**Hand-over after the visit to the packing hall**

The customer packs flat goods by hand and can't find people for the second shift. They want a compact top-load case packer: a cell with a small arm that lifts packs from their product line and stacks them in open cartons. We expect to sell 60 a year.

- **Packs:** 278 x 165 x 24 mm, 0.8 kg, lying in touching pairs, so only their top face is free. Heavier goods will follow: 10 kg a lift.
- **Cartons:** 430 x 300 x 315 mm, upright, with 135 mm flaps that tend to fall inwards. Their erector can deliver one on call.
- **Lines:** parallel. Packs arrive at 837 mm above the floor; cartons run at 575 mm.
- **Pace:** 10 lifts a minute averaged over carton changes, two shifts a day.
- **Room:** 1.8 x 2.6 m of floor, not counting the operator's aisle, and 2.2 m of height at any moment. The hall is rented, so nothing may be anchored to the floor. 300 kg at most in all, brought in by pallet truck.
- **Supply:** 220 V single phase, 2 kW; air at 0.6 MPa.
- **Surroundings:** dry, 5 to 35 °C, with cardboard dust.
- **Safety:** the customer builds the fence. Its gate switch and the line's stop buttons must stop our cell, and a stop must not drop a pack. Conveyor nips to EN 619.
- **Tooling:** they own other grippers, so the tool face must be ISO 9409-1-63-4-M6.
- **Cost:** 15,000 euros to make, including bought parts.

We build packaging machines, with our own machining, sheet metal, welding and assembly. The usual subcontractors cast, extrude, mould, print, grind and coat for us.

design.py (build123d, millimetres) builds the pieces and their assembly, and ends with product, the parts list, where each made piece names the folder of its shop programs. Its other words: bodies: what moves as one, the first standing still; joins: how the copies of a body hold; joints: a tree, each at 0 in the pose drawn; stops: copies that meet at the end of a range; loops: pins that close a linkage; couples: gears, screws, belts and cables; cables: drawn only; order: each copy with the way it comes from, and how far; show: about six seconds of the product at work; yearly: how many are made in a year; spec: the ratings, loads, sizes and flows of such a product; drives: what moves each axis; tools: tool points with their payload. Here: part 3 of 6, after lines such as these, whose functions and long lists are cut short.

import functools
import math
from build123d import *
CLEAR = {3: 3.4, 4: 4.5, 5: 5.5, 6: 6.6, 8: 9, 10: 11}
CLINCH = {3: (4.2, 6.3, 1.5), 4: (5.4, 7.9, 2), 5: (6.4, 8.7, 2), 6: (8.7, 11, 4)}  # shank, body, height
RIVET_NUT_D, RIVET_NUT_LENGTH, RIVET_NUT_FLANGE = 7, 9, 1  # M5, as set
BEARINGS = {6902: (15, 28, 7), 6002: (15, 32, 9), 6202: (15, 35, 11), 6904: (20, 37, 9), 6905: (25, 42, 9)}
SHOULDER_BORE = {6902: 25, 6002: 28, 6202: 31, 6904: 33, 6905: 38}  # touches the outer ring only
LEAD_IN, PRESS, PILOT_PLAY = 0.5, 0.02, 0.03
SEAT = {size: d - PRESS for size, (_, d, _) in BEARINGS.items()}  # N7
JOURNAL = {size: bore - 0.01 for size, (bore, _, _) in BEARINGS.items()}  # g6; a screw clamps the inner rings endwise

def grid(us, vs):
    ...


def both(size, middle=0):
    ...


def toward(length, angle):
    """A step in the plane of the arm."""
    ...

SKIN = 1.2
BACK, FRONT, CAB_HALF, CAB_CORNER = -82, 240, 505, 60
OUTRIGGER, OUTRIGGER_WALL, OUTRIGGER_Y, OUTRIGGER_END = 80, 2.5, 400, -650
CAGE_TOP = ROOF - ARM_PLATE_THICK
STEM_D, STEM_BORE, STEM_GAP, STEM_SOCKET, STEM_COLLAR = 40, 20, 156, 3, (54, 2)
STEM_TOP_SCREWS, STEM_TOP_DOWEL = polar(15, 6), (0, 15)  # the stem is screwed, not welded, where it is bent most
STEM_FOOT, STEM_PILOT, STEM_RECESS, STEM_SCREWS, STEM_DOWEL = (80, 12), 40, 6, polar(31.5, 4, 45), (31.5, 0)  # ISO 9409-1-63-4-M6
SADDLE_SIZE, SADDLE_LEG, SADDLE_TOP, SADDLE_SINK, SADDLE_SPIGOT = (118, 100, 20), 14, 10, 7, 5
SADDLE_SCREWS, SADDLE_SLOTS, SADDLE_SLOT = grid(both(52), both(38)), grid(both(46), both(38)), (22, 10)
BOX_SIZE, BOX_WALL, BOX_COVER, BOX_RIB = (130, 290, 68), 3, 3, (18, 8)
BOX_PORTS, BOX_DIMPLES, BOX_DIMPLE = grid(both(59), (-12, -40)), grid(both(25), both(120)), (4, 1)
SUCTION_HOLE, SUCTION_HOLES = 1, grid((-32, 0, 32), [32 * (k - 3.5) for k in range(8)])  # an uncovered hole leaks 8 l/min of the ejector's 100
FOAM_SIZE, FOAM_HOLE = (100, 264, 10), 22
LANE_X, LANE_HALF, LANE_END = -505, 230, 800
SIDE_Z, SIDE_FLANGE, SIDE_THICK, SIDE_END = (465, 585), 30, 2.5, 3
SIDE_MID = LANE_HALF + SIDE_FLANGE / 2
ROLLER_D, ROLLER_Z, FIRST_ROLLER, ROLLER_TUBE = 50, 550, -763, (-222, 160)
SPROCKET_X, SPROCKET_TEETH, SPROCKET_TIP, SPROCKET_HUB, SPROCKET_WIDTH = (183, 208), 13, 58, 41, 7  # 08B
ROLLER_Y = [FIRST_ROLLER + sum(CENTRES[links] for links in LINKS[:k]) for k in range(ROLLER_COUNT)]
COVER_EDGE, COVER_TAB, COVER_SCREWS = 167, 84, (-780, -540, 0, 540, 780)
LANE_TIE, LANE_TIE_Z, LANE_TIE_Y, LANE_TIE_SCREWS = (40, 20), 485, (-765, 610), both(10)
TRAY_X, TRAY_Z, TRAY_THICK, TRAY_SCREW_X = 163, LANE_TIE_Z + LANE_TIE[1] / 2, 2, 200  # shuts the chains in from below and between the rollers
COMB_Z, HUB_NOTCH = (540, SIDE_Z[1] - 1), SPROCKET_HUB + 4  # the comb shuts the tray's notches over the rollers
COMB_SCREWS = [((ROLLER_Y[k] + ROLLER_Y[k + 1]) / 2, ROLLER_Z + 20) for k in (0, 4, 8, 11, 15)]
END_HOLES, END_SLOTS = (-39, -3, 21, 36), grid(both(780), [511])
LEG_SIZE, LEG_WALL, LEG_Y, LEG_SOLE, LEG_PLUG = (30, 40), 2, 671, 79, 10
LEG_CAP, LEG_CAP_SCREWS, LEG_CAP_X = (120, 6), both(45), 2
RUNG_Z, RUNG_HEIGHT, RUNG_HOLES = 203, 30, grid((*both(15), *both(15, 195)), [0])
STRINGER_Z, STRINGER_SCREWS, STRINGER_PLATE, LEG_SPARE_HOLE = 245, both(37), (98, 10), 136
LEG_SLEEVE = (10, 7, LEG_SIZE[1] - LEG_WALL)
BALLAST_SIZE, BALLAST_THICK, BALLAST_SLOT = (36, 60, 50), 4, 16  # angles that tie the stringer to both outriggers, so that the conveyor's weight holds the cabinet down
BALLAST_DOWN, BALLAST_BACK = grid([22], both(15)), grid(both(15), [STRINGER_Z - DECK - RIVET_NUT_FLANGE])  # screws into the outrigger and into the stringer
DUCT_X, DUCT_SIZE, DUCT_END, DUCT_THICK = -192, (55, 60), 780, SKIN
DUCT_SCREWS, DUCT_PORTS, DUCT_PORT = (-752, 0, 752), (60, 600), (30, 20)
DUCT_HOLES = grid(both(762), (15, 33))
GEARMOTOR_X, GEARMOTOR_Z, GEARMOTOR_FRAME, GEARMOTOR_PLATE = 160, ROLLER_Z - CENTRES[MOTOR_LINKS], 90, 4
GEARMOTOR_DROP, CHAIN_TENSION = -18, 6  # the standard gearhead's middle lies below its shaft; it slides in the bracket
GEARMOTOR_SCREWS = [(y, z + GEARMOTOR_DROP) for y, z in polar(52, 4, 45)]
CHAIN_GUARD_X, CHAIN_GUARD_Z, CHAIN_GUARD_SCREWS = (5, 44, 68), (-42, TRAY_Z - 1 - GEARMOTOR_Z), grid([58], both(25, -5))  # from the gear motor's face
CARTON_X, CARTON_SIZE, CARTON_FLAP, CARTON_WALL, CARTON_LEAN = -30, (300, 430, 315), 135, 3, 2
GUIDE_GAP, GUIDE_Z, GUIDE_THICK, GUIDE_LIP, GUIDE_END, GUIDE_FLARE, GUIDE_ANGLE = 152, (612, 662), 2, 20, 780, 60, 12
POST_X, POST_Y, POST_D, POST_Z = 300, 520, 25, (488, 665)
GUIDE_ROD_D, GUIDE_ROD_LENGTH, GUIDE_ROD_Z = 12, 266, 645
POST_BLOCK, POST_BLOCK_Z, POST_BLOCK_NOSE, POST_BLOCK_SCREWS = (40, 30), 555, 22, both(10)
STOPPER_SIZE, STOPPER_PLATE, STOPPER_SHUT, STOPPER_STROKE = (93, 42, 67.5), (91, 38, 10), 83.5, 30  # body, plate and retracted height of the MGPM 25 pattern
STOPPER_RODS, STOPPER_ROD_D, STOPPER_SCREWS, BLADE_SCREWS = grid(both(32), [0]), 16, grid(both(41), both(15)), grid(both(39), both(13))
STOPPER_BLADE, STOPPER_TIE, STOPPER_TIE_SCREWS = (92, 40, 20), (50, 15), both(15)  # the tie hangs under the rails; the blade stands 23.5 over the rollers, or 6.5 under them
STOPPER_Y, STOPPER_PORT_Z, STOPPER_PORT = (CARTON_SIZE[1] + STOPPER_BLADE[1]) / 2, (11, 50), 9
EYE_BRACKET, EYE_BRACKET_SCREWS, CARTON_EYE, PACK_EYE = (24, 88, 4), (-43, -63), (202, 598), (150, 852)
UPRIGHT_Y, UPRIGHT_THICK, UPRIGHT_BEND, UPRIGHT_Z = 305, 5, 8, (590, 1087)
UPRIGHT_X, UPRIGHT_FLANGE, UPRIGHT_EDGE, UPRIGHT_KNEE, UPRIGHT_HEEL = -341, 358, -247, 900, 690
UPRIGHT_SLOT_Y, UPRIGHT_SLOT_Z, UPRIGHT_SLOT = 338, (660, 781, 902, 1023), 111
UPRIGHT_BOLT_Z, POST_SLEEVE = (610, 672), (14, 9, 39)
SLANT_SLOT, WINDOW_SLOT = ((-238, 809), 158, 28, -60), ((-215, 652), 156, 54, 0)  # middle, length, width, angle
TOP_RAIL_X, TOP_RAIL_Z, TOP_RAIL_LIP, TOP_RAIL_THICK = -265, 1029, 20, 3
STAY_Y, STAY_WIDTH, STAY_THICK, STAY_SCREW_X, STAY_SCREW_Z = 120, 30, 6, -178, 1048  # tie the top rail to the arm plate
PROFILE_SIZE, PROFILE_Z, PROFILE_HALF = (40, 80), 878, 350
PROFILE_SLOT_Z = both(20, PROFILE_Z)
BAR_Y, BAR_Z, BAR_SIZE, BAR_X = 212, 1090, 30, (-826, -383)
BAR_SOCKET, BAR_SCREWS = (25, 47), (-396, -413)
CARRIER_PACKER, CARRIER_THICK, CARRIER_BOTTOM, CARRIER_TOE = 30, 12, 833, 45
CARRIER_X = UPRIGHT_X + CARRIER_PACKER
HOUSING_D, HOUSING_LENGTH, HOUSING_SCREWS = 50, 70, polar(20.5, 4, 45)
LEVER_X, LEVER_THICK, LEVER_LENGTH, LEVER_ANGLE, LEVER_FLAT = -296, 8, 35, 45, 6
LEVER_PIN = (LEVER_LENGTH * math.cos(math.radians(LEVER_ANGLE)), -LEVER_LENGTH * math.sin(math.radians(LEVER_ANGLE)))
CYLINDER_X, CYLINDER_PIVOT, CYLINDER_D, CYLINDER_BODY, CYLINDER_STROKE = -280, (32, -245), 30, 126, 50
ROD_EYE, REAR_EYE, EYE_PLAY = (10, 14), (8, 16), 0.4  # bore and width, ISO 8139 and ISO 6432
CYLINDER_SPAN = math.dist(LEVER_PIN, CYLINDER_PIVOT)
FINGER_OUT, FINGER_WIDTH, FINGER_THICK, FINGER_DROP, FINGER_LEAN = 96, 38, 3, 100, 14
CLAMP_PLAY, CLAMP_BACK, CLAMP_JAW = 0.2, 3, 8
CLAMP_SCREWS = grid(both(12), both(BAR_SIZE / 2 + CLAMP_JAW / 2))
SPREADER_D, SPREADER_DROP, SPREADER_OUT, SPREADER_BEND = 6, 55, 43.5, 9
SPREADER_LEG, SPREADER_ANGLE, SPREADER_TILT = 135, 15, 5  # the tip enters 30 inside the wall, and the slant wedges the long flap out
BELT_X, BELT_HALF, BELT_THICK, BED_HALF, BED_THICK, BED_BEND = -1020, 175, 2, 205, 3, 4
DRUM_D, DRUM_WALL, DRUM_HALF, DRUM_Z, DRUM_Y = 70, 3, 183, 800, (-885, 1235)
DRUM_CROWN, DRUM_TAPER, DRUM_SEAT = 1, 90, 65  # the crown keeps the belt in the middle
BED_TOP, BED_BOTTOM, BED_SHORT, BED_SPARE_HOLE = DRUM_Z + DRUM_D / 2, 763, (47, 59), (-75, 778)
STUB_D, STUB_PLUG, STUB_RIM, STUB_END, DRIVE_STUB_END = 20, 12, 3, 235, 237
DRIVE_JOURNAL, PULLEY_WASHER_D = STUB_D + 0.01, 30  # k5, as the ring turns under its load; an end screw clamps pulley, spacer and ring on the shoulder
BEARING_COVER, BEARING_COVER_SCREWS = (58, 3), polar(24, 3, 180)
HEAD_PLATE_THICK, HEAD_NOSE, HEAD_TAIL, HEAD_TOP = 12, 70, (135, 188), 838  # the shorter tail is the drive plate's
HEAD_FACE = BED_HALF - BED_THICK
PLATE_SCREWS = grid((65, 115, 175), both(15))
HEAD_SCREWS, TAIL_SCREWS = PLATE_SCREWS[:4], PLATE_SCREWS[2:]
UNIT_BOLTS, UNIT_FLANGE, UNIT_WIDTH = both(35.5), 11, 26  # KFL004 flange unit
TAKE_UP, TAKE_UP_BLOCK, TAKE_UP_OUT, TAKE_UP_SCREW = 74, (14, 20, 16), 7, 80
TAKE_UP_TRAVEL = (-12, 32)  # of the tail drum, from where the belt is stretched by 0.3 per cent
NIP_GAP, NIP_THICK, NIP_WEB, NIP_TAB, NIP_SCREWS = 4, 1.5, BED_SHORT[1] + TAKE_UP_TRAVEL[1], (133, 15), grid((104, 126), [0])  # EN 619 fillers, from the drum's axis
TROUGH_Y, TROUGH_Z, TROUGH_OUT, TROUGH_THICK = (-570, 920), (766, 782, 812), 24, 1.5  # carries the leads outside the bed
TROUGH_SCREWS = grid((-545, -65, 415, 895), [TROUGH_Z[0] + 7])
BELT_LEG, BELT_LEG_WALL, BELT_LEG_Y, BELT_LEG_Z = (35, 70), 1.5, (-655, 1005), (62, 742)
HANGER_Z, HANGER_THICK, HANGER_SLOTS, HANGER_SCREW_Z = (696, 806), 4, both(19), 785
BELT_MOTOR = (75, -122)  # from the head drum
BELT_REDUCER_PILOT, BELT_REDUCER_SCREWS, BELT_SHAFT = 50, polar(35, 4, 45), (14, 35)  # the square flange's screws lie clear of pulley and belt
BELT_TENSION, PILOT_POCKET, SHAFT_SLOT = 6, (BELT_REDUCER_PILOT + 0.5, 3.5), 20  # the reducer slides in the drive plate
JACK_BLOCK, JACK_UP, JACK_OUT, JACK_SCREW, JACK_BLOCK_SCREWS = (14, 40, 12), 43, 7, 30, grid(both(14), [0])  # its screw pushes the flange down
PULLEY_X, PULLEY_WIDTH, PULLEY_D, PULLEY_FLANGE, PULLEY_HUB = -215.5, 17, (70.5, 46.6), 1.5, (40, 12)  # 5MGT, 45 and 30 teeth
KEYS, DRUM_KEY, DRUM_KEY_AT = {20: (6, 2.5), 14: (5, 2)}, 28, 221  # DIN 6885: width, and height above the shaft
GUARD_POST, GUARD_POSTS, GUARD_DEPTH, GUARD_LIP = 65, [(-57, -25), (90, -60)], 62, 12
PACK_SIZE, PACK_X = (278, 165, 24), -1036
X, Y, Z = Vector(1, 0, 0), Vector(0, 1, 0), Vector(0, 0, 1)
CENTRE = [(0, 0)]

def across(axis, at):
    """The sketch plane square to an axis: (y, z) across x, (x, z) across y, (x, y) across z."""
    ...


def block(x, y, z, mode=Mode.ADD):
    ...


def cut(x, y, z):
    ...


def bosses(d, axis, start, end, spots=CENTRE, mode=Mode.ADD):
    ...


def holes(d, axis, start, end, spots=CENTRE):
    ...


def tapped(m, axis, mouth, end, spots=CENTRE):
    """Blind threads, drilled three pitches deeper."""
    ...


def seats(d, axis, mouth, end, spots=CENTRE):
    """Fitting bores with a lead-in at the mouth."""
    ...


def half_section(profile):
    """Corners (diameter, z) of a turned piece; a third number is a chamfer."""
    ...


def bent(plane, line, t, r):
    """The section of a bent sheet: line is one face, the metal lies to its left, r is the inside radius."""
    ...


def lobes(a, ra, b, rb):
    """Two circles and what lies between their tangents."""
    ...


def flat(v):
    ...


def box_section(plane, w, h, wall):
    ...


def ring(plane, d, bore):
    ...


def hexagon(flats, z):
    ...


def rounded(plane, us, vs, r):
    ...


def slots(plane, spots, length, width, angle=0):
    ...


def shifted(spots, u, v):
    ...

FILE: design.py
def make_stem():
    top = STEM_GAP + 2 * STEM_SOCKET
    with BuildPart() as stem:
        revolve(half_section([(STEM_BORE, 0), (STEM_D, 0, LEAD_IN), (STEM_D, top, LEAD_IN), (STEM_BORE, top)]), Axis.Z)
        tapped(5, "z", top, top - 16, STEM_TOP_SCREWS)
        seats(4 - PRESS, "z", top, top - 8, [STEM_TOP_DOWEL])
    return stem.part


def make_saddle():
    w, length, height = SADDLE_SIZE
    with BuildPart() as saddle:
        block(both(w / 2), both(length / 2), (-height, 0))
        cut(both(w / 2 - SADDLE_LEG), both(length / 2), (-height, -SADDLE_TOP))
        revolve(half_section([(0, 0), (STEM_PILOT - PILOT_PLAY, 0), (STEM_PILOT - PILOT_PLAY, SADDLE_SPIGOT, LEAD_IN), (0, SADDLE_SPIGOT)]), Axis.Z)
        holes(STEM_BORE, "z", SADDLE_SPIGOT, -SADDLE_TOP)
        seats(6 - PRESS, "z", 0, -SADDLE_TOP, [STEM_DOWEL])
        holes(CLEAR[6], "z", 0, -SADDLE_TOP, STEM_SCREWS)
        holes(CLEAR[5], "z", 0, -height, SADDLE_SCREWS)
        extrude(slots(Plane.XY, SADDLE_SLOTS, *SADDLE_SLOT), -SADDLE_SINK, mode=Mode.SUBTRACT)
    return saddle.part


def nut_slots():
    """For DIN 557 M5 nuts."""
    with Locations(*grid(both(SADDLE_SCREWS[-1][0]), [0])):
        Rectangle(5.5, 6, mode=Mode.SUBTRACT)
        with Locations((0, -5.5)):
            Rectangle(8.4, 5, mode=Mode.SUBTRACT)


def suction_section():
    w, _, height = BOX_SIZE
    with BuildSketch(Plane.XZ) as section:
        with Locations((0, -height / 2)):
            RectangleRounded(w, height, 2)
            RectangleRounded(w - 2 * BOX_WALL, height - 2 * BOX_WALL, 1.5, mode=Mode.SUBTRACT)
        with Locations((0, -BOX_RIB[1] / 2)):  # gives the hose fitting its thread
            RectangleRounded(*BOX_RIB, 1.5)
        with Locations(*grid(both(w / 2 - 12), [-6])):
            RectangleRounded(20, 10, 1.5)
        nut_slots()
        with Locations(*BOX_PORTS):
            Circle(4.5)
            Circle(3.3 / 2, mode=Mode.SUBTRACT)
    return section.sketch


def make_suction_box():
    _, length, height = BOX_SIZE
    with BuildPart() as box:
        extrude(suction_section(), length / 2, both=True)
        for end in both(length / 2):
            holes(4, "y", end, end - math.copysign(12, end), BOX_PORTS)
        holes(SUCTION_HOLE, "z", -height, BOX_WALL - height, SUCTION_HOLES)
        holes(10, "z", 0, -BOX_RIB[1])
        holes(BOX_DIMPLE[0], "z", 0, -BOX_DIMPLE[1], BOX_DIMPLES)
    return box.part


def make_box_end(thick, window=False):
    w, _, height = BOX_SIZE
    with BuildPart() as end:
        with BuildSketch(Plane.XZ):
            RectangleRounded(w, height, 2, align=(Align.CENTER, Align.MAX))
            nut_slots()
        extrude(amount=thick, dir=Y)
        holes(CLEAR[4], "y", 0, thick, BOX_PORTS)
        if window:
            extrude(rounded(Plane.XZ, both(w / 2 - 12), (BOX_WALL - height, -12), 3), thick, dir=Y, mode=Mode.SUBTRACT)
    return end.part


def make_foam():
    w, length, thick = FOAM_SIZE
    with BuildPart() as foam:
        extrude(rounded(Plane.XY, both(w / 2 + 4), both(length / 2 + 4), 6), thick)
        holes(FOAM_HOLE, "z", 0, thick, SUCTION_HOLES)
    return foam.part


def make_square_nut():
    with BuildPart() as part:
        block(both(4), both(4), (-4, 0))
        holes(5, "z", -4, 0)
    return part.part


def make_hose_fitting():
    with BuildPart() as fitting:
        extrude(hexagon(14, 0), 6)
        bosses(14, "z", 6, 19)
        bosses(10, "z", -8, 0)
        holes(6, "z", -8, 19)
        holes(8.2, "z", 4, 19)
    return fitting.part


# ================================================================ carton conveyor
SIDE_HEIGHT, SIDE_CENTRE = SIDE_Z[1] - SIDE_Z[0], sum(SIDE_Z) / 2
SIDE_LENGTH = LANE_END - SIDE_END
LEG_TOP = SIDE_Z[0] - LEG_CAP[1]
LEG_BOTTOM = LEG_SOLE + LEG_PLUG
CAP_SCREW_Y = [y + dy for y in both(LEG_Y) for dy in LEG_CAP_SCREWS]
TIE_SCREWS = [(y + dy, LANE_TIE_Z) for y in LANE_TIE_Y for dy in LANE_TIE_SCREWS]
FLANGE_SCREW_X, TRAY_SCREWS = SIDE_MID + LEG_CAP_X, grid([TRAY_SCREW_X], (*LANE_TIE_Y, STOPPER_Y))
UNDER_SCREWS = grid(both(FLANGE_SCREW_X), STOPPER_TIE_SCREWS)
BLOCK_SCREWS = [(y + dy, POST_BLOCK_Z) for y in both(POST_Y) for dy in POST_BLOCK_SCREWS]


def make_side_rail(side):
    """A channel that opens away from the rollers; the web's inner face is x = 0."""
    line = [(side * SIDE_FLANGE, SIDE_Z[1]), (0, SIDE_Z[1]), (0, SIDE_Z[0]), (side * SIDE_FLANGE, SIDE_Z[0])][::side]
    web, screws = (0, side * SIDE_THICK), side * (SIDE_FLANGE / 2 + LEG_CAP_X)
    with BuildPart() as rail:
        extrude(bent(Plane.XZ, line, SIDE_THICK, SIDE_THICK), SIDE_LENGTH, both=True)
        holes(CLEAR[8], "x", *web, [(y, ROLLER_Z) for y in ROLLER_Y])
        holes(CLEAR[6], "x", *web, TIE_SCREWS + BLOCK_SCREWS)
        extrude(slots(Plane.YZ, END_SLOTS, 10, CLEAR[5], 90), SIDE_THICK, both=True, mode=Mode.SUBTRACT)
        holes(CLINCH[6][0], "z", SIDE_Z[0], SIDE_Z[0] + SIDE_THICK, [(screws, y) for y in CAP_SCREW_Y + [STOPPER_Y + y for y in STOPPER_TIE_SCREWS]])
        if side > 0:
            holes(CLINCH[4][0], "z", SIDE_Z[1], SIDE_Z[1] - SIDE_THICK, [(screws, y) for y in COVER_SCREWS])
        else:
            holes(CLINCH[5][0], "x", *web, [(CARTON_EYE[0], CARTON_EYE[1] + dz) for dz in EYE_BRACKET_SCREWS])
    return rail.part


def make_rail_end():
    """Its holes couple the next length of conveyor."""
    with BuildPart() as plate:
        extrude(rounded(Plane.XZ, both(SIDE_FLANGE / 2), both(SIDE_HEIGHT / 2), 2), SIDE_END / 2, both=True)
        holes(CLEAR[8], "y", -SIDE_END, SIDE_END, [(0, z) for z in END_HOLES[::2]])
        holes(CLEAR[5], "y", -SIDE_END, SIDE_END, [(0, z) for z in END_HOLES[1::2]])
    return plate.part


def make_chain_cover():
    top, out, end = SIDE_Z[1] + SKIN, LANE_HALF + SIDE_FLANGE + 2 * SKIN, LANE_END + 2 * SKIN
    with BuildPart() as cover:
        extrude(bent(Plane.XZ, [(out, SIDE_Z[0]), (out, top), (COVER_EDGE, top)], SKIN, SKIN), end - 2 * SKIN, both=True)
        tabs = [(end, top - COVER_TAB), (end, top), (-end, top), (-end, top - COVER_TAB)]
        extrude(bent(across("x", COVER_EDGE), tabs, SKIN, SKIN), out - 2 * SKIN - COVER_EDGE, dir=X)
        holes(CLEAR[4], "z", SIDE_Z[1], top, [(FLANGE_SCREW_X, y) for y in COVER_SCREWS])
        for y in both(POST_Y):
            cut((out - SKIN, out), both(POST_BLOCK[0] / 2 + 5, y), both(POST_BLOCK[1] / 2 + 2, POST_BLOCK_Z))
        holes(CLEAR[5], "y", -end, end, [(SIDE_MID, SIDE_CENTRE + z) for z in END_HOLES[1::2]])
    return cover.part


def hub_notches(x, edge):
    """Open toward that edge of the sheet."""
    extrude(slots(across("x", x), grid(ROLLER_Y, [edge]), 2 * abs(edge - ROLLER_Z) + HUB_NOTCH, HUB_NOTCH, 90), TRAY_THICK, mode=Mode.SUBTRACT)


def make_chain_tray():
    with BuildPart() as sheet:
        extrude(bent(Plane.XZ, [(TRAY_X, COMB_Z[1]), (TRAY_X, TRAY_Z), (LANE_HALF - 5, TRAY_Z)], TRAY_THICK, TRAY_THICK), SIDE_LENGTH, both=True)
        hub_notches(TRAY_X, COMB_Z[1])
        extrude(rounded(across("z", TRAY_Z), both(10, SPROCKET_X[0]), both(45, ROLLER_Y[-1]), 3), TRAY_THICK, mode=Mode.SUBTRACT)  # for the motor's chain
        holes(CLEAR[5], "z", TRAY_Z, TRAY_Z + TRAY_THICK, TRAY_SCREWS)
        holes(CLINCH[4][0], "x", TRAY_X, TRAY_X + TRAY_THICK, COMB_SCREWS)
    return sheet.part


def make_chain_comb():
    with BuildPart() as comb:
        block((TRAY_X - TRAY_THICK, TRAY_X), both(SIDE_LENGTH), COMB_Z)
        hub_notches(TRAY_X - TRAY_THICK, COMB_Z[0])
        holes(CLEAR[4], "x", TRAY_X - TRAY_THICK, TRAY_X, COMB_SCREWS)
    return comb.part


def make_lane_tie():
    with BuildPart() as tie:
        block(both(LANE_HALF), both(LANE_TIE[0] / 2), both(LANE_TIE[1] / 2))
        for end in both(LANE_HALF):
            tapped(6, "x", end, end - math.copysign(16, end), [(y, 0) for y in LANE_TIE_SCREWS])
        holes(5, "z", *both(LANE_TIE[1] / 2), [(TRAY_SCREW_X, 0)])
    return tie.part


def sprocket(x):
    with BuildSketch(across("x", x)) as teeth:
        Circle(SPROCKET_TIP / 2)
        with PolarLocations(SPROCKET_TIP / 2 - 1.5, SPROCKET_TEETH):
            Circle(5, mode=Mode.SUBTRACT)
    extrude(teeth.sketch, SPROCKET_WIDTH / 2, both=True)


def make_roller():
    with BuildPart() as roller:
        bosses(ROLLER_D, "x", *ROLLER_TUBE)
        chamfer(roller.edges().filter_by(GeomType.CIRCLE), 1.5)
        bosses(SPROCKET_HUB, "x", ROLLER_TUBE[1], LANE_HALF - 8)
        for x in SPROCKET_X:
            sprocket(x)
        holes(12.1, "x", -LANE_HALF, LANE_HALF)
        holes(ROLLER_D - 3, "x", ROLLER_TUBE[0] + 15, ROLLER_TUBE[1] - 15)
    return roller.part


def make_roller_axle():
    with BuildPart() as axle:
        bosses(12, "x", -LANE_HALF, LANE_HALF)
        for start, end in ((-LANE_HALF, ROLLER_TUBE[0] - 0.2), (LANE_HALF, LANE_HALF - 7.8)):
            bosses(16, "x", start, end)
            holes(8, "x", start, start - math.copysign(18, start))
    return axle.part


def make_loop(a, ra, b, rb, thick, width, groove=0):
    """A belt or chain round two wheels, in y and z; a chain's plates lie on both sides of the teeth."""
    with BuildPart() as loop:
        with BuildSketch(Plane.YZ):
            add(lobes(a, ra + thick, b, rb + thick))
            add(lobes(a, ra, b, rb), mode=Mode.SUBTRACT)
        extrude(amount=width / 2, both=True)
        if groove:
            with BuildSketch(Plane.YZ):
                add(lobes(a, groove, b, groove))
            extrude(amount=SPROCKET_WIDTH / 2 + 0.3, both=True, mode=Mode.SUBTRACT)
    return loop.part


def make_chain(to):
    return make_loop((0, 0), SPROCKET_HUB / 2, to, SPROCKET_HUB / 2, 12, 14, SPROCKET_TIP / 2 + 0.1)


def make_motor_sprocket():
    with BuildPart() as wheel:
        bosses(SPROCKET_HUB, "x", -15, 15)
        sprocket(0)
        holes(15, "x", -15, 15)
        holes(6, "y", 0, SPROCKET_HUB, [(11, 0)])
    return wheel.part


def make_gearmotor_case():
    """About the output shaft."""
    half = GEARMOTOR_FRAME / 2
    with BuildPart() as case:
        extrude(rounded(Plane.YZ, both(half), both(half, GEARMOTOR_DROP), 6), -75)
        bosses(GEARMOTOR_FRAME - 2, "x", -205, -75, [(0, GEARMOTOR_DROP)])
        block((-170, -110), (-half - 22, 0), both(25, GEARMOTOR_DROP))  # terminal box
        bosses(20, "y", -half - 36, -half - 22, [(-140, GEARMOTOR_DROP)])  # socket
        bosses(34, "x", 0, 4)
        holes(15.1, "x", -50, 4)
        holes(30.2, "x", -40, -10)
        holes(6, "x", -14, 0, GEARMOTOR_SCREWS)
    return case.part


def make_gearmotor_shaft():
    with BuildPart() as shaft:
        bosses(15, "x", -49.8, 38)
        bosses(30, "x", -39.8, -10.2)
        cut((12, 38), (6.5, 8), both(8))
    return shaft.part


BRACKET_LEG, BRACKET_HALF = LEG_Y + LEG_SIZE[1] / 2 - ROLLER_Y[-1], GEARMOTOR_FRAME / 2 + 3
CHAIN_GUARD_Y = BRACKET_LEG + GEARMOTOR_PLATE


def make_gearmotor_bracket():
    leg, half, low, top = BRACKET_LEG, BRACKET_HALF, GEARMOTOR_DROP - BRACKET_HALF, CHAIN_GUARD_Z[1]
    with BuildPart() as bracket:
        extrude(bent(across("z", low), [(0, half), (0, leg), (SIDE_MID + 8 - GEARMOTOR_X, leg)], GEARMOTOR_PLATE, GEARMOTOR_PLATE), top - low, dir=Z)
        cut((CHAIN_GUARD_X[2], SIDE_MID), (leg, CHAIN_GUARD_Y), (half, top))  # clears the leg's cap
        for spots, width in ((CENTRE, 34.5), (GEARMOTOR_SCREWS, CLEAR[6])):
            extrude(slots(Plane.YZ, spots, width + CHAIN_TENSION, width, 90), GEARMOTOR_PLATE, mode=Mode.SUBTRACT)
        holes(4, "y", leg, CHAIN_GUARD_Y, CHAIN_GUARD_SCREWS)
    return bracket.part

def make_chain_guard():
    (edge, face, foot), (low, top) = CHAIN_GUARD_X, CHAIN_GUARD_Z
    with BuildPart() as guard:
        wrap = [(edge, BRACKET_HALF), (face, BRACKET_HALF), (face, CHAIN_GUARD_Y), (foot, CHAIN_GUARD_Y)]
        extrude(bent(across("z", top), wrap, SKIN, SKIN), top - low - SKIN, dir=-Z)
        extrude(bent(Plane.XZ, [(face, 0), (face, low), (edge, low)], SKIN, SKIN), BRACKET_HALF - 2 * SKIN, both=True)
        holes(CLEAR[4], "y", CHAIN_GUARD_Y, CHAIN_GUARD_Y + SKIN, CHAIN_GUARD_SCREWS)
    return guard.part


def make_lane_leg():
    with BuildPart() as leg:
        extrude(box_section(Plane.XY, *LEG_SIZE, LEG_WALL), LEG_TOP - LEG_BOTTOM)
        screws = [(0, STRINGER_Z + dz - LEG_BOTTOM) for dz in STRINGER_SCREWS]
        holes(CLEAR[6], "y", *both(LEG_SIZE[1]), [(0, LEG_SPARE_HOLE - LEG_BOTTOM), *screws])
        holes(LEG_SLEEVE[0] + 0.5, "y", 0, LEG_SIZE[1], screws)
    return leg.part


def make_leg_plug(w, length):
    with BuildPart() as plug:
        extrude(rounded(Plane.XY, both(w / 2), both(length / 2), 3), LEG_PLUG)
        holes(16, "z", 0, LEG_PLUG)
    return plug.part


def make_leg_cap():
    with BuildPart() as cap:
        extrude(rounded(Plane.XY, both(LEG_SIZE[0] / 2), both(LEG_CAP[0] / 2), 3), LEG_CAP[1])
        holes(CLEAR[6], "z", 0, LEG_CAP[1], [(LEG_CAP_X, y) for y in LEG_CAP_SCREWS])
    return cap.part


def make_lane_rung():
    with BuildPart() as rung:
        extrude(box_section(Plane.YZ, LEG_SIZE[1], RUNG_HEIGHT, LEG_WALL), LANE_HALF, both=True)
        holes(RIVET_NUT_D, "z", 0, RUNG_HEIGHT, [(DUCT_X, 0)])
        holes(CLEAR[4], "z", 0, RUNG_HEIGHT, RUNG_HOLES)
    return rung.part


STRINGER_HALF = LEG_Y - LEG_SIZE[1] / 2 - STRINGER_PLATE[1]


def make_stringer():
    with BuildPart() as tube:
        extrude(box_section(Plane.XZ, *LEG_SIZE, LEG_WALL), STRINGER_HALF, both=True)
        holes(4, "z", -LEG_SIZE[1], 0)  # weld vent
        holes(RIVET_NUT_D, "x", 0, LEG_SIZE[0], [(y + dy, 0) for y in both(OUTRIGGER_Y) for dy, _ in BALLAST_BACK])
    return tube.part


def make_ballast_angle():
    """Lies against the heads of its rivet nuts; the slots take up the levelling."""
    (out, width, rise), t = BALLAST_SIZE, BALLAST_THICK
    with BuildPart() as angle:
        extrude(bent(Plane.XZ, [(0, rise), (0, 0), (out, 0)], t, t), width / 2, both=True)
        holes(CLEAR[5], "z", 0, t, BALLAST_DOWN)
        extrude(slots(Plane.YZ, BALLAST_BACK, BALLAST_SLOT, CLEAR[5], 90), t, mode=Mode.SUBTRACT)
    return angle.part


def make_stringer_plate():
    with BuildPart() as plate:
        extrude(rounded(Plane.XZ, both(LEG_SIZE[0] / 2), both(STRINGER_PLATE[0] / 2), 3), STRINGER_PLATE[1] / 2, both=True)
        holes(6, "y", *both(STRINGER_PLATE[1]), [(0, z) for z in STRINGER_SCREWS])
    return plate.part


DUCT_INNER = DUCT_SIZE[0] / 2 - DUCT_THICK - 0.2
DUCT_SCREW_Z = DUCT_SIZE[1] - 14


def make_duct():
    half, t = DUCT_INNER, DUCT_THICK
    with BuildPart() as duct:
        extrude(bent(Plane.XZ, [(-half, DUCT_SIZE[1] - 3), (-half, 0), (half, 0), (half, DUCT_SIZE[1] - 3)], t, t), DUCT_END - 3, both=True)
        holes(CLEAR[5], "z", 0, t, [(0, y) for y in both(LEG_Y)])
        holes(CLINCH[3][0], "x", 0, half, [(y, DUCT_SCREW_Z) for y in DUCT_SCREWS])
        holes(CLEAR[4], "x", -half, half, DUCT_HOLES)
        holes(DUCT_PORT[0], "x", -half, half, grid(DUCT_PORTS, DUCT_PORT[1:]))
    return duct.part


def make_duct_lid():
    (w, height), t, skirt = DUCT_SIZE, DUCT_THICK, 22
    with BuildPart() as lid:
        extrude(bent(Plane.XZ, [(w / 2, height - skirt), (w / 2, height), (-w / 2, height), (-w / 2, height - skirt)], t, t), DUCT_END - 2 * t, both=True)
        extrude(bent(Plane.YZ, [(DUCT_END, 0), (DUCT_END, height), (-DUCT_END, height), (-DUCT_END, 0)], t, t), w / 2 - 2 * t, both=True)
        holes(CLEAR[3], "x", 0, w, [(y, DUCT_SCREW_Z) for y in DUCT_SCREWS])
    return lid.part


def make_guide():
    """The face that the carton runs along is x = 0; both ends flare."""
    straight, out = GUIDE_END - GUIDE_FLARE, GUIDE_FLARE * math.tan(math.radians(GUIDE_ANGLE))
    low, top, t = *GUIDE_Z, GUIDE_THICK
    with BuildPart() as guide:
        extrude(bent(across("z", low), [(out, GUIDE_END), (0, straight), (0, -straight), (out, -GUIDE_END)], t, t), top - low - 2 * t, dir=Z)
        extrude(bent(Plane.XZ, [(GUIDE_LIP, top), (0, top), (0, low)], t, t), straight - 8, both=True)
    return guide.part


def make_guide_rod():
    with BuildPart() as rod:
        revolve(half_section([(0, 0), (GUIDE_ROD_D, 0), (GUIDE_ROD_D, GUIDE_ROD_LENGTH), (0, GUIDE_ROD_LENGTH)]), Axis.Z)
    return rod.part


def make_guide_post():
    length, rod = POST_Z[1] - POST_Z[0], GUIDE_ROD_Z - POST_Z[0]
    with BuildPart() as post:
        revolve(half_section([(0, 0), (POST_D, 0, 1), (POST_D, length, 1), (0, length)]), Axis.Z)
        holes(GUIDE_ROD_D + 0.2, "x", -POST_D, POST_D, [(0, rod)])
        holes(8, "z", length, rod)
    return post.part


def make_post_block():
    """The post stands on the origin."""
    back = LANE_HALF + SIDE_THICK - POST_X
    with BuildPart() as part:
        block((back, POST_BLOCK_NOSE), both(POST_BLOCK[0] / 2), both(POST_BLOCK[1] / 2))
        holes(POST_D + 0.2, "z", *both(POST_BLOCK[1]))
        holes(8, "x", POST_BLOCK_NOSE, 0)
        tapped(6, "x", back, back + 16, [(y, 0) for y in POST_BLOCK_SCREWS])
    return part.part


STOPPER_TOP = STOPPER_SHUT + STOPPER_STROKE


def make_stopper_tie():
    width, thick = STOPPER_TIE
    with BuildPart() as tie:
        block(both(LANE_HALF + SIDE_FLANGE), both(width / 2), (-thick, 0))
        holes(CLEAR[6], "z", -thick, 0, UNDER_SCREWS + shifted(STOPPER_SCREWS, CARTON_X, 0))
        holes(5, "z", -thick, 0, [(TRAY_SCREW_X, 0)])
    return tie.part


def make_stopper_body():
    w, length, height = STOPPER_SIZE
    with BuildPart() as body:
        extrude(rounded(Plane.XY, both(w / 2), both(length / 2), 3), height)
        holes(25.2, "z", 10, 24 + STOPPER_STROKE)
        holes(12.1, "z", 10, height)
        holes(STOPPER_ROD_D + 0.06, "z", 0, height, STOPPER_RODS)
        holes(6, "z", 0, 12, STOPPER_SCREWS)
        bosses(11, "y", length / 2, length / 2 + STOPPER_PORT, grid([0], STOPPER_PORT_Z))  # flow controls
    return body.part


def make_stopper_piston():
    """Raised; 37 of each guide rod stay in the body."""
    w, length, thick = STOPPER_PLATE
    with BuildPart() as piston:
        bosses(25, "z", 10 + STOPPER_STROKE, 24 + STOPPER_STROKE)
        bosses(12, "z", 24 + STOPPER_STROKE, STOPPER_TOP)
        bosses(STOPPER_ROD_D, "z", 0.5 + STOPPER_STROKE, STOPPER_TOP, STOPPER_RODS)
        extrude(rounded(across("z", STOPPER_TOP), both(w / 2), both(length / 2), 3), -thick)
        holes(6, "z", STOPPER_TOP - thick, STOPPER_TOP, BLADE_SCREWS)
    return piston.part


def make_stopper_blade():
    w, length, height = STOPPER_BLADE
    with BuildPart() as blade:
        block(both(w / 2), both(length / 2), (0, height))
        holes(CLEAR[6], "z", 0, height, BLADE_SCREWS)
    return blade.part


def make_eye_bracket():
    w, length, t = EYE_BRACKET
    with BuildPart() as bracket:
        extrude(rounded(Plane.XY, both(w / 2), (w / 2 - length, w / 2), 4), t)
        holes(12, "z", 0, t)
        holes(CLEAR[5], "z", 0, t, [(0, y) for y in EYE_BRACKET_SCREWS])
    return bracket.part


def make_photocell():
    with BuildPart() as cell:
        revolve(half_section([(0, -22), (12, -22, 0.5), (12, 22, 0.5), (0, 22)]), Axis.Z)
    return cell.part


def make_carton():
    (w, length, height), t = CARTON_SIZE, CARTON_WALL
    lean = CARTON_FLAP * math.tan(math.radians(CARTON_LEAN))
    with BuildPart() as carton:
        block(both(w / 2), both(length / 2), (0, height))
        cut(both(w / 2 - t), both(length / 2 - t), (2 * t, height))
        for plane, half, span in ((Plane.XZ, w / 2, length / 2), (Plane.YZ, length / 2, w / 2)):
            with BuildSketch(plane):
                Polygon((half - t, height), (half, height), (half + lean, height + CARTON_FLAP), (half + lean - t, height + CARTON_FLAP), align=None)
                mirror(about=Plane.YZ)
            extrude(amount=span - 5, both=True)
    return carton.part


def make_pack():
    with BuildPart() as pack:
        Box(*PACK_SIZE, align=(Align.CENTER, Align.CENTER, Align.MIN))
        fillet(pack.edges(), 2)
    return pack.part


# ================================================================ flap unit
def make_upright(side):
    y, t, (low, top) = side * UPRIGHT_Y, UPRIGHT_THICK, UPRIGHT_Z
    line = [(UPRIGHT_X, side * UPRIGHT_FLANGE), (UPRIGHT_X, y), (BACK, y), (BACK, side * (OUTRIGGER_Y + 20))][::side]
    heel = BACK - t - UPRIGHT_BEND - 4
    with BuildPart() as upright:
        extrude(bent(across("z", low), line, t, UPRIGHT_BEND), top - low, dir=Z)
        with BuildSketch(Plane.XZ):
            Polygon((TOP_RAIL_X, top), (TOP_RAIL_X, TOP_RAIL_Z), (UPRIGHT_EDGE, TOP_RAIL_Z), (UPRIGHT_EDGE, UPRIGHT_KNEE), (heel, UPRIGHT_HEEL), (BACK, UPRIGHT_HEEL), (BACK, top), align=None)
        extrude(amount=CAB_HALF, both=True, mode=Mode.SUBTRACT)
        for middle, length, width, angle in (SLANT_SLOT, WINDOW_SLOT):
            extrude(slots(across("y", y), [middle], length, width, angle), t, both=True, mode=Mode.SUBTRACT)
        extrude(slots(across("x", UPRIGHT_X), [(side * UPRIGHT_SLOT_Y, z) for z in UPRIGHT_SLOT_Z], UPRIGHT_SLOT, CLEAR[8], 90), t, mode=Mode.SUBTRACT)
        holes(CLEAR[8], "x", BACK - t, BACK, [(side * OUTRIGGER_Y, z) for z in UPRIGHT_BOLT_Z])
        fillet([e for e in upright.edges().filter_by(Axis.X) if abs(e.center().Y - side * UPRIGHT_FLANGE) < 0.1], 8)
    return upright.part


def make_top_rail():
    with BuildPart() as rail:
        extrude(bent(Plane.XZ, [(0, UPRIGHT_Z[1] - TOP_RAIL_Z), (0, 0), (TOP_RAIL_LIP, 0)], TOP_RAIL_THICK, 4), UPRIGHT_Y + UPRIGHT_THICK, both=True)
        extrude(slots(Plane.YZ, grid(both(STAY_Y), [STAY_SCREW_Z - TOP_RAIL_Z]), 10, CLEAR[6], 90), TOP_RAIL_THICK, mode=Mode.SUBTRACT)
    return rail.part


def make_rail_stay():
    web = TOP_RAIL_X + TOP_RAIL_THICK
    with BuildPart() as stay:
        extrude(bent(Plane.XZ, [(STAY_SCREW_X + 14, CAGE_TOP), (web, CAGE_TOP), (web, STAY_SCREW_Z - 11)], STAY_THICK, STAY_THICK), STAY_WIDTH / 2, both=True)
        extrude(slots(across("z", CAGE_TOP), [(STAY_SCREW_X, 0)], 12, CLEAR[6]), -STAY_THICK, mode=Mode.SUBTRACT)
        holes(6, "x", web, web + STAY_THICK, [(0, STAY_SCREW_Z)])
    return stay.part


T_SLOT = [(4.1, 0), (4.1, 3), (9, 3), (9, 6), (4, 12)]  # half of a slot 8: across, deep


def make_profile():
    w, height = PROFILE_SIZE
    with BuildPart() as profile:
        with BuildSketch(Plane.XZ):
            RectangleRounded(w, height, 3)
            mouths = [((x, z), 90 if x > 0 else -90) for x, z in grid(both(w / 2), both(w / 2))] + [((0, height / 2), 180), ((0, -height / 2), 0)]
            with Locations(*[Location(spot, turn) for spot, turn in mouths]):
                Polygon(*T_SLOT, *[(-u, v) for u, v in T_SLOT[::-1]], align=None, mode=Mode.SUBTRACT)
            with Locations(*grid([0], both(w / 2))):
                Circle(3.4, mode=Mode.SUBTRACT)
            with Locations(*grid(both(w / 2 - 5), both(height / 2 - 5))):
                Circle(2.5, mode=Mode.SUBTRACT)
            Polygon((17, -7), (17, 7), (11, 7), (4, 13), (-4, 13), (-11, 7), (-17, 7), (-17, -7), (-11, -7), (-4, -13), (4, -13), (11, -7), align=None, mode=Mode.SUBTRACT)
        extrude(amount=PROFILE_HALF, both=True)
    return profile.part


def make_slot_nut():
    """The slot's mouth is z = 0, and it runs along x."""
    with BuildPart() as part:
        with BuildSketch(Plane.YZ):
            Polygon((-7.5, -3), (-7.5, -6), (-5, -9.5), (5, -9.5), (7.5, -6), (7.5, -3), align=None)
        extrude(amount=10, both=True)
        holes(8, "z", -10, 0)
    return part.part


CARRIER_SCREWS = [(0, z - BAR_Z) for z in PROFILE_SLOT_Z]


def make_carrier():
    """About the bar's axis; +y is toward the carton's middle."""
    half, bottom = HOUSING_D / 2, CARRIER_BOTTOM - BAR_Z
    with BuildPart() as carrier:
        with BuildSketch(Plane.YZ):
            Circle(half)
            Polygon((-half, 0), (-half, bottom), (CARRIER_TOE, bottom), (CARRIER_TOE, bottom + 90), (half, bottom + 130), (half, 0), align=None)
        extrude(amount=CARRIER_THICK / 2, both=True)
        through = both(CARRIER_THICK)
        holes(SHOULDER_BORE[6002], "x", *through)
        holes(CLEAR[4], "x", *through, HOUSING_SCREWS)
        holes(CLEAR[8], "x", *through, CARRIER_SCREWS)
        holes(5, "x", *through, [CYLINDER_PIVOT])
    return carrier.part


def make_packer():
    with BuildPart() as packer:
        block((0, CARRIER_PACKER), both(20), both(PROFILE_SIZE[1] / 2 - 4))
        holes(CLEAR[8], "x", 0, CARRIER_PACKER, [(0, z - PROFILE_Z) for z in PROFILE_SLOT_Z])
    return packer.part


def make_flap_housing():
    seat, width, bore, end = SEAT[6002], BEARINGS[6002][2], SHOULDER_BORE[6002], -HOUSING_LENGTH
    with BuildPart() as housing:
        revolve(half_section([
            (HOUSING_D, end, 2), (HOUSING_D, 0, LEAD_IN), (seat, 0, LEAD_IN), (seat, -width), (bore, -width), (bore, end + width), (seat, end + width), (seat, end, LEAD_IN)]), Axis.Z)
        tapped(4, "z", 0, -11, HOUSING_SCREWS)
    return housing.part


def make_flap_shaft():
    """z = 0 is the carrier's face; the flat is on the underside."""
    d, plug, collar = JOURNAL[6002], BAR_SOCKET[0] - 0.1, -HOUSING_LENGTH
    tip, seat, root = LEVER_X + LEVER_THICK - 0.5 - CARRIER_X, LEVER_X - 1 - CARRIER_X, BAR_X[1] - CARRIER_X
    end = root + 2 - BAR_SOCKET[1]
    with BuildPart() as shaft:
        revolve(half_section([(0, end), (plug, end, 1), (plug, root), (20, root), (20, collar), (d, collar), (d, tip, LEAD_IN), (0, tip)]), Axis.Z)
        cut(both(d), (-d, -LEVER_FLAT), (seat, tip))
        tapped(6, "z", tip, tip - 14)
        holes(6, "x", -plug, plug, [(0, x - CARRIER_X) for x in BAR_SCREWS])
    return shaft.part


def make_flap_lever():
    d = BEARINGS[6002][0] + 0.3
    with BuildPart() as lever:
        with BuildSketch(Plane.YZ):
            add(lobes((0, 0), 16, LEVER_PIN, 10))
        extrude(amount=LEVER_THICK / 2, both=True)
        with BuildSketch(Plane.YZ):
            Circle(d / 2)
            with Locations((0, -LEVER_FLAT - 0.15)):
                Rectangle(d, d, align=(Align.CENTER, Align.MAX), mode=Mode.SUBTRACT)
        extrude(amount=LEVER_THICK, both=True, mode=Mode.SUBTRACT)
        holes(6, "x", *both(LEVER_THICK), [LEVER_PIN])
    return lever.part


def make_eye_bush(eye, screw, face):
    """Stands on the lever or the carrier, whose face is at that x."""
    (d, width), bore = eye, screw + 0.2
    collar, end = CYLINDER_X - width / 2 - face - 0.1, CYLINDER_X + width / 2 + EYE_PLAY - face
    with BuildPart() as bush:
        revolve(half_section([(bore, 0), (18, 0), (18, collar), (d - 0.05, collar), (d - 0.05, end, 0.3), (bore, end)]), Axis.Z)
    return bush.part


def make_cylinder_barrel():
    """ISO 6432, bore 25; z runs from the rear eye to the rod."""
    d, end = CYLINDER_D, CYLINDER_BODY
    with BuildPart() as barrel:
        revolve(half_section([(0, 14), (d, 14, 1), (d, 34), (d - 3, 34), (d - 3, end - 22), (d, end - 22), (d, end, 1), (22, end), (22, end + 10), (0, end + 10)]), Axis.Z)
        extrude(slots(Plane.YZ, [(0, 5)], 30, 20, 90), REAR_EYE[1] / 2, both=True)
        holes(REAR_EYE[0], "x", *both(REAR_EYE[1]))
        bosses(11, "y", 0, d / 2 + 9, [(0, 24), (0, end - 11)])  # flow controls
        holes(25.1, "z", 36, 36 + 16 + CYLINDER_STROKE)
        holes(10.1, "z", 40, end + 10)
    return barrel.part


def make_cylinder_rod():
    with BuildPart() as rod:
        bosses(25, "z", 36, 52)
        bosses(10, "z", 52, CYLINDER_SPAN - 8)
        bosses(15, "z", CYLINDER_SPAN - 43, CYLINDER_SPAN - 12)
        bosses(28, "x", *both(ROD_EYE[1] / 2), [(0, CYLINDER_SPAN)])
        holes(ROD_EYE[0], "x", *both(ROD_EYE[1]), [(0, CYLINDER_SPAN)])
    return rod.part


def make_flap_bar():
    tip, root = (x - CARRIER_X for x in BAR_X)
    with BuildPart() as bar:
        block((tip, root), both(BAR_SIZE / 2), both(BAR_SIZE / 2))
        holes(BAR_SOCKET[0], "x", root, root - BAR_SOCKET[1])
        holes(CLEAR[6], "y", *both(BAR_SIZE), [(x - CARRIER_X, 0) for x in BAR_SCREWS])
    return bar.part


CLAMP_FACE = BAR_SIZE / 2 + CLAMP_PLAY
CLAMP_TOP = BAR_SIZE / 2 + CLAMP_JAW


def make_finger_clamp():
    with BuildPart() as clamp:
        block(both(FINGER_WIDTH / 2), (-CLAMP_FACE - CLAMP_BACK, CLAMP_FACE), both(CLAMP_TOP))
        cut(both(FINGER_WIDTH), both(CLAMP_FACE), (-BAR_SIZE / 2, CLAMP_FACE + CLAMP_PLAY))
        tapped(4, "y", CLAMP_FACE, CLAMP_FACE - 9, CLAMP_SCREWS)
        holes(6, "z", 0, CLAMP_TOP)
    return clamp.part


FINGER_KNEE = -CLAMP_TOP - 14
FINGER_SLOPE = math.tan(math.radians(FINGER_LEAN))


def make_finger():
    with BuildPart() as finger:
        line = [(CLAMP_FACE, CLAMP_TOP + 1), (CLAMP_FACE, FINGER_KNEE), (CLAMP_FACE - (FINGER_DROP + FINGER_KNEE) * FINGER_SLOPE, -FINGER_DROP)]
        extrude(bent(Plane.YZ, line, FINGER_THICK, 4), FINGER_WIDTH / 2, both=True)
        holes(CLEAR[4], "y", CLAMP_FACE, CLAMP_FACE + FINGER_THICK, CLAMP_SCREWS)
    return finger.part


def make_spreader():
    """A plough: the short leg lies across the finger, and the long one runs down and back from the long flap's edge."""
    corner = SPREADER_BEND * math.tan(math.radians(45 + SPREADER_ANGLE / 2))
    knee = X * (SPREADER_OUT + corner)
    with BuildPart() as rod:
        with BuildLine(Plane.XZ):
            FilletPolyline((-FINGER_WIDTH / 2, 0), flat(knee), flat(knee + toward(corner + SPREADER_LEG, -90 - SPREADER_ANGLE)), radius=SPREADER_BEND)
        with BuildSketch(across("x", -FINGER_WIDTH / 2)):
            Circle(SPREADER_D / 2)
        sweep()
    return rod.part


def make_clamp_lever():
    """The tip of its stud is the origin."""
    with BuildPart() as lever:
        revolve(half_section([(0, 0), (6, 0, 0.5), (6, 12), (13, 12), (13, 17), (18, 17), (17, 38), (11, 52), (0, 53)]), Axis.Z)
        with BuildSketch(across("x", 3)), Locations((0, 41)):
            RectangleRounded(11, 14, 3)
        with BuildSketch(across("x", 45)), Locations((0, 56)):
            RectangleRounded(10, 6, 2.5)
        loft()
    return lever.part


# ================================================================ product belt
BED_Y = (DRUM_Y[0] + BED_SHORT[0], DRUM_Y[1] - BED_SHORT[1])
HEAD_SPOTS = [(DRUM_Y[0] + y, DRUM_Z + z) for y, z in HEAD_SCREWS]
TAIL_SPOTS = [(DRUM_Y[1] - y, DRUM_Z + z) for y, z in TAIL_SCREWS]
JACK_AT = (BELT_MOTOR[0], BELT_MOTOR[1] + JACK_UP)
HANGER_SPOTS = [(y + dy, HANGER_SCREW_Z) for y in BELT_LEG_Y for dy in HANGER_SLOTS]


def make_bed():
    with BuildPart() as bed:
        line = [(BED_HALF, BED_BOTTOM), (BED_HALF, BED_TOP), (-BED_HALF, BED_TOP), (-BED_HALF, BED_BOTTOM)]
        extrude(bent(across("y", BED_Y[0]), line, BED_THICK, BED_BEND), BED_Y[1] - BED_Y[0], dir=Y)
        holes(CLEAR[6], "x", *both(BED_HALF), HEAD_SPOTS)
        back, out = TAKE_UP_TRAVEL
        extrude(slots(Plane.YZ, shifted(TAIL_SPOTS, (back + out) / 2, 0), out - back + CLEAR[6], CLEAR[6]), BED_HALF, both=True, mode=Mode.SUBTRACT)
        holes(CLINCH[4][0], "x", -BED_HALF, 0, TROUGH_SCREWS)
        holes(CLINCH[6][0], "x", *both(BED_HALF), HANGER_SPOTS)
        holes(CLEAR[6], "x", 0, BED_HALF, [BED_SPARE_HOLE])
        holes(CLINCH[5][0], "x", 0, BED_HALF, [(PACK_EYE[0], PACK_EYE[1] + dz) for dz in EYE_BRACKET_SCREWS])
    return bed.part


def make_trough():
    (flange, floor, lip), t = TROUGH_Z, TROUGH_THICK
    with BuildPart() as trough:
        extrude(bent(across("y", TROUGH_Y[0]), [(0, flange), (0, floor + t), (-TROUGH_OUT, floor + t), (-TROUGH_OUT, lip)], t, t), TROUGH_Y[1] - TROUGH_Y[0], dir=Y)
        holes(CLEAR[4], "x", -t, 0, TROUGH_SCREWS)
    return trough.part


def make_head_plate(drive=False):
    """About the drum's axis; +y runs under the bed. The driving side hangs the belt's motor, and holds its own bearing close behind the pulley."""
    low, under, step, tail = BED_BOTTOM - DRUM_Z, BED_TOP - BED_THICK - BED_BEND - DRUM_Z, BED_SHORT[0] - 7, HEAD_TAIL[not drive]
    through, face = both(HEAD_PLATE_THICK), HEAD_PLATE_THICK / 2
    with BuildPart() as plate:
        with BuildSketch(Plane.YZ):
            Polygon((-HEAD_NOSE, low), (tail, low), (tail, under), (step, under), (step, HEAD_TOP - DRUM_Z), (-HEAD_NOSE, HEAD_TOP - DRUM_Z), align=None)
            if drive:
                with Locations(BELT_MOTOR):
                    RectangleRounded(74, 110, 3)
                    Rectangle(74, low - BELT_MOTOR[1], align=(Align.CENTER, Align.MIN))
            else:
                with Locations((0, low)):
                    SlotCenterToCenter(-2 * low, STUB_D + 2, rotation=90, mode=Mode.SUBTRACT)
        extrude(amount=face, both=True)
        holes(6, "x", *through, HEAD_SCREWS if drive else PLATE_SCREWS)
        holes(5, "x", *through, GUARD_POSTS[: 1 + drive] + NIP_SCREWS)
        if drive:
            holes(5, "x", *through, shifted(JACK_BLOCK_SCREWS, *JACK_AT))
            holes(3, "x", *through, BEARING_COVER_SCREWS)
            holes(SHOULDER_BORE[6904], "x", *through)
            seats(SEAT[6904], "x", face, face - BEARINGS[6904][2])
            for spots, width, depth in (([BELT_MOTOR], *PILOT_POCKET), ([BELT_MOTOR], SHAFT_SLOT, HEAD_PLATE_THICK), (shifted(BELT_REDUCER_SCREWS, *BELT_MOTOR), CLEAR[5], HEAD_PLATE_THICK)):
                extrude(slots(across("x", face), spots, width + BELT_TENSION, width, 90), -depth, mode=Mode.SUBTRACT)
        else:
            holes(8, "x", *through, [(y, 0) for y in UNIT_BOLTS])
    return plate.part


def make_bearing_cover():
    """Holds the drive plate's bearing against its shoulder."""
    d, thick = BEARING_COVER
    with BuildPart() as cover:
        extrude(ring(Plane.XY, d, SHOULDER_BORE[6904]), thick)
        holes(CLEAR[3], "z", 0, thick, BEARING_COVER_SCREWS)
    return cover.part


def make_nip_guard():
    """Fills both nips of a drum from plate to plate, and goes with the plates when the belt is taken up."""
    half, high, t, (tab_end, tab_half) = HEAD_FACE - HEAD_PLATE_THICK, DRUM_D / 2 - NIP_GAP, NIP_THICK, NIP_TAB
    edge = math.floor(math.sqrt((DRUM_D / 2 + NIP_GAP) ** 2 - (high - t) ** 2))
    with BuildPart() as guard:
        extrude(bent(Plane.YZ, [(edge, -high), (NIP_WEB, -high), (NIP_WEB, high), (edge, high)], t, t), half - 2 * t, both=True)
        extrude(bent(Plane.XY, [(-half, tab_end), (-half, NIP_WEB - t), (half, NIP_WEB - t), (half, tab_end)], t, t), tab_half, both=True)
        holes(CLEAR[5], "x", -half, half, NIP_SCREWS)
    return guard.part


def make_drum_tube():
    end, bore = DRUM_HALF - STUB_RIM, DRUM_D - 2 * DRUM_WALL
    half = [(DRUM_D, end - DRUM_TAPER), (DRUM_D - DRUM_CROWN, end), (DRUM_SEAT, end), (DRUM_SEAT, end - STUB_PLUG - 1), (bore, end - STUB_PLUG - 1)]
    with BuildPart() as tube:
        revolve(half_section(half + [(d, -z) for d, z in half[::-1]]), Axis.Z)
    return tube.part


def make_drum_stub(drive=False):
    """z is measured from the drum's middle."""
    plug, seat, shoulder = DRUM_SEAT - PILOT_PLAY, DRUM_HALF - STUB_RIM, HEAD_FACE - HEAD_PLATE_THICK
    shaft = [(STUB_D, DRUM_HALF), (STUB_D, STUB_END, 1), (0, STUB_END)]
    if drive:
        step, slip = shoulder + BEARINGS[6904][2], JOURNAL[6904]
        shaft = [(25, DRUM_HALF), (25, shoulder), (DRIVE_JOURNAL, shoulder), (DRIVE_JOURNAL, step), (slip, step + 1), (slip, DRIVE_STUB_END, 1), (0, DRIVE_STUB_END)]
    with BuildPart() as stub:
        revolve(half_section([(0, seat - STUB_PLUG), (plug, seat - STUB_PLUG, 1), (plug, seat), (DRUM_D - 2, seat), (DRUM_D - 2, DRUM_HALF, LEAD_IN), *shaft]), Axis.Z)
        holes(4, "z", seat - STUB_PLUG, DRUM_HALF, [(0, 22)])  # weld vent
        if drive:
            extrude(key_outline(), STUB_D, mode=Mode.SUBTRACT)
            tapped(6, "z", DRIVE_STUB_END, DRIVE_STUB_END - 14)
    return stub.part


def key_outline():
    """On the floor of the drive stub's keyway."""
    width, height = KEYS[STUB_D]
    return slots(across("x", STUB_D / 2 + height - width), [(0, DRUM_KEY_AT)], DRUM_KEY, width, 90)


def make_drum_key():
    with BuildPart() as key:
        extrude(key_outline(), KEYS[STUB_D][0])
    return key.part


def make_unit_housing():
    with BuildPart() as housing:
        with BuildSketch():
            for x in UNIT_BOLTS:
                add(lobes((0, 0), 27, (x, 0), 9.5))
        extrude(amount=UNIT_FLANGE)
        revolve(half_section([(0, 0), (50, 0), (50, UNIT_FLANGE + 4, 2), (0, UNIT_FLANGE + 4)]), Axis.Z)
        holes(CLEAR[8], "z", 0, UNIT_FLANGE, [(x, 0) for x in UNIT_BOLTS])
        holes(30.2, "z", 0, UNIT_WIDTH)
        holes(36.2, "z", 4, 11)
    return housing.part


def make_unit_ring():
    with BuildPart() as part:
        revolve(half_section([(STUB_D, 1), (30, 1), (30, 4.1), (36, 4.1), (36, 10.9), (30, 10.9), (30, UNIT_WIDTH, 1), (STUB_D, UNIT_WIDTH)]), Axis.Z)
        holes(5, "y", 0, 15, [(0, UNIT_WIDTH - 5)])
    return part.part


def make_take_up_block():
    w, length, height = TAKE_UP_BLOCK
    with BuildPart() as part:
        block((0, w), both(length / 2), both(height / 2))
        holes(6, "y", *both(length), [(TAKE_UP_OUT, 0)])
    return part.part


def make_jack_block():
    w, length, height = JACK_BLOCK
    with BuildPart() as part:
        block((0, w), both(length / 2), both(height / 2))
        holes(6, "z", *both(height), [(JACK_OUT, 0)])
        holes(CLEAR[5], "x", 0, w, JACK_BLOCK_SCREWS)
    return part.part


def make_belt_leg():
    with BuildPart() as leg:
        extrude(box_section(Plane.XY, *BELT_LEG, BELT_LEG_WALL), BELT_LEG_Z[1] - BELT_LEG_Z[0] - LEG_PLUG)
    return leg.part


def make_belt_rung():
    with BuildPart() as rung:
        extrude(box_section(Plane.YZ, *BELT_LEG[::-1], BELT_LEG_WALL), BED_HALF - BELT_LEG[0], both=True)
        holes(4, "z", -BELT_LEG[0], 0)  # weld vent
    return rung.part


def make_hanger():
    with BuildPart() as hanger:
        extrude(rounded(Plane.YZ, both(BELT_LEG[1] / 2 - 2), HANGER_Z, 4), HANGER_THICK)
        extrude(slots(Plane.YZ, [(y, HANGER_SCREW_Z - 4) for y in HANGER_SLOTS], 36, 7, 90), HANGER_THICK, mode=Mode.SUBTRACT)
    return hanger.part


DRUM_SPACER = -PULLEY_X - PULLEY_WIDTH / 2 - PULLEY_FLANGE - (HEAD_FACE - HEAD_PLATE_THICK) - BEARINGS[6904][2]
PULLEY_END = PULLEY_WIDTH / 2 + PULLEY_FLANGE + PULLEY_HUB[1]
PULLEY_SCREW_Z = PULLEY_END - PULLEY_HUB[1] / 2 - 1
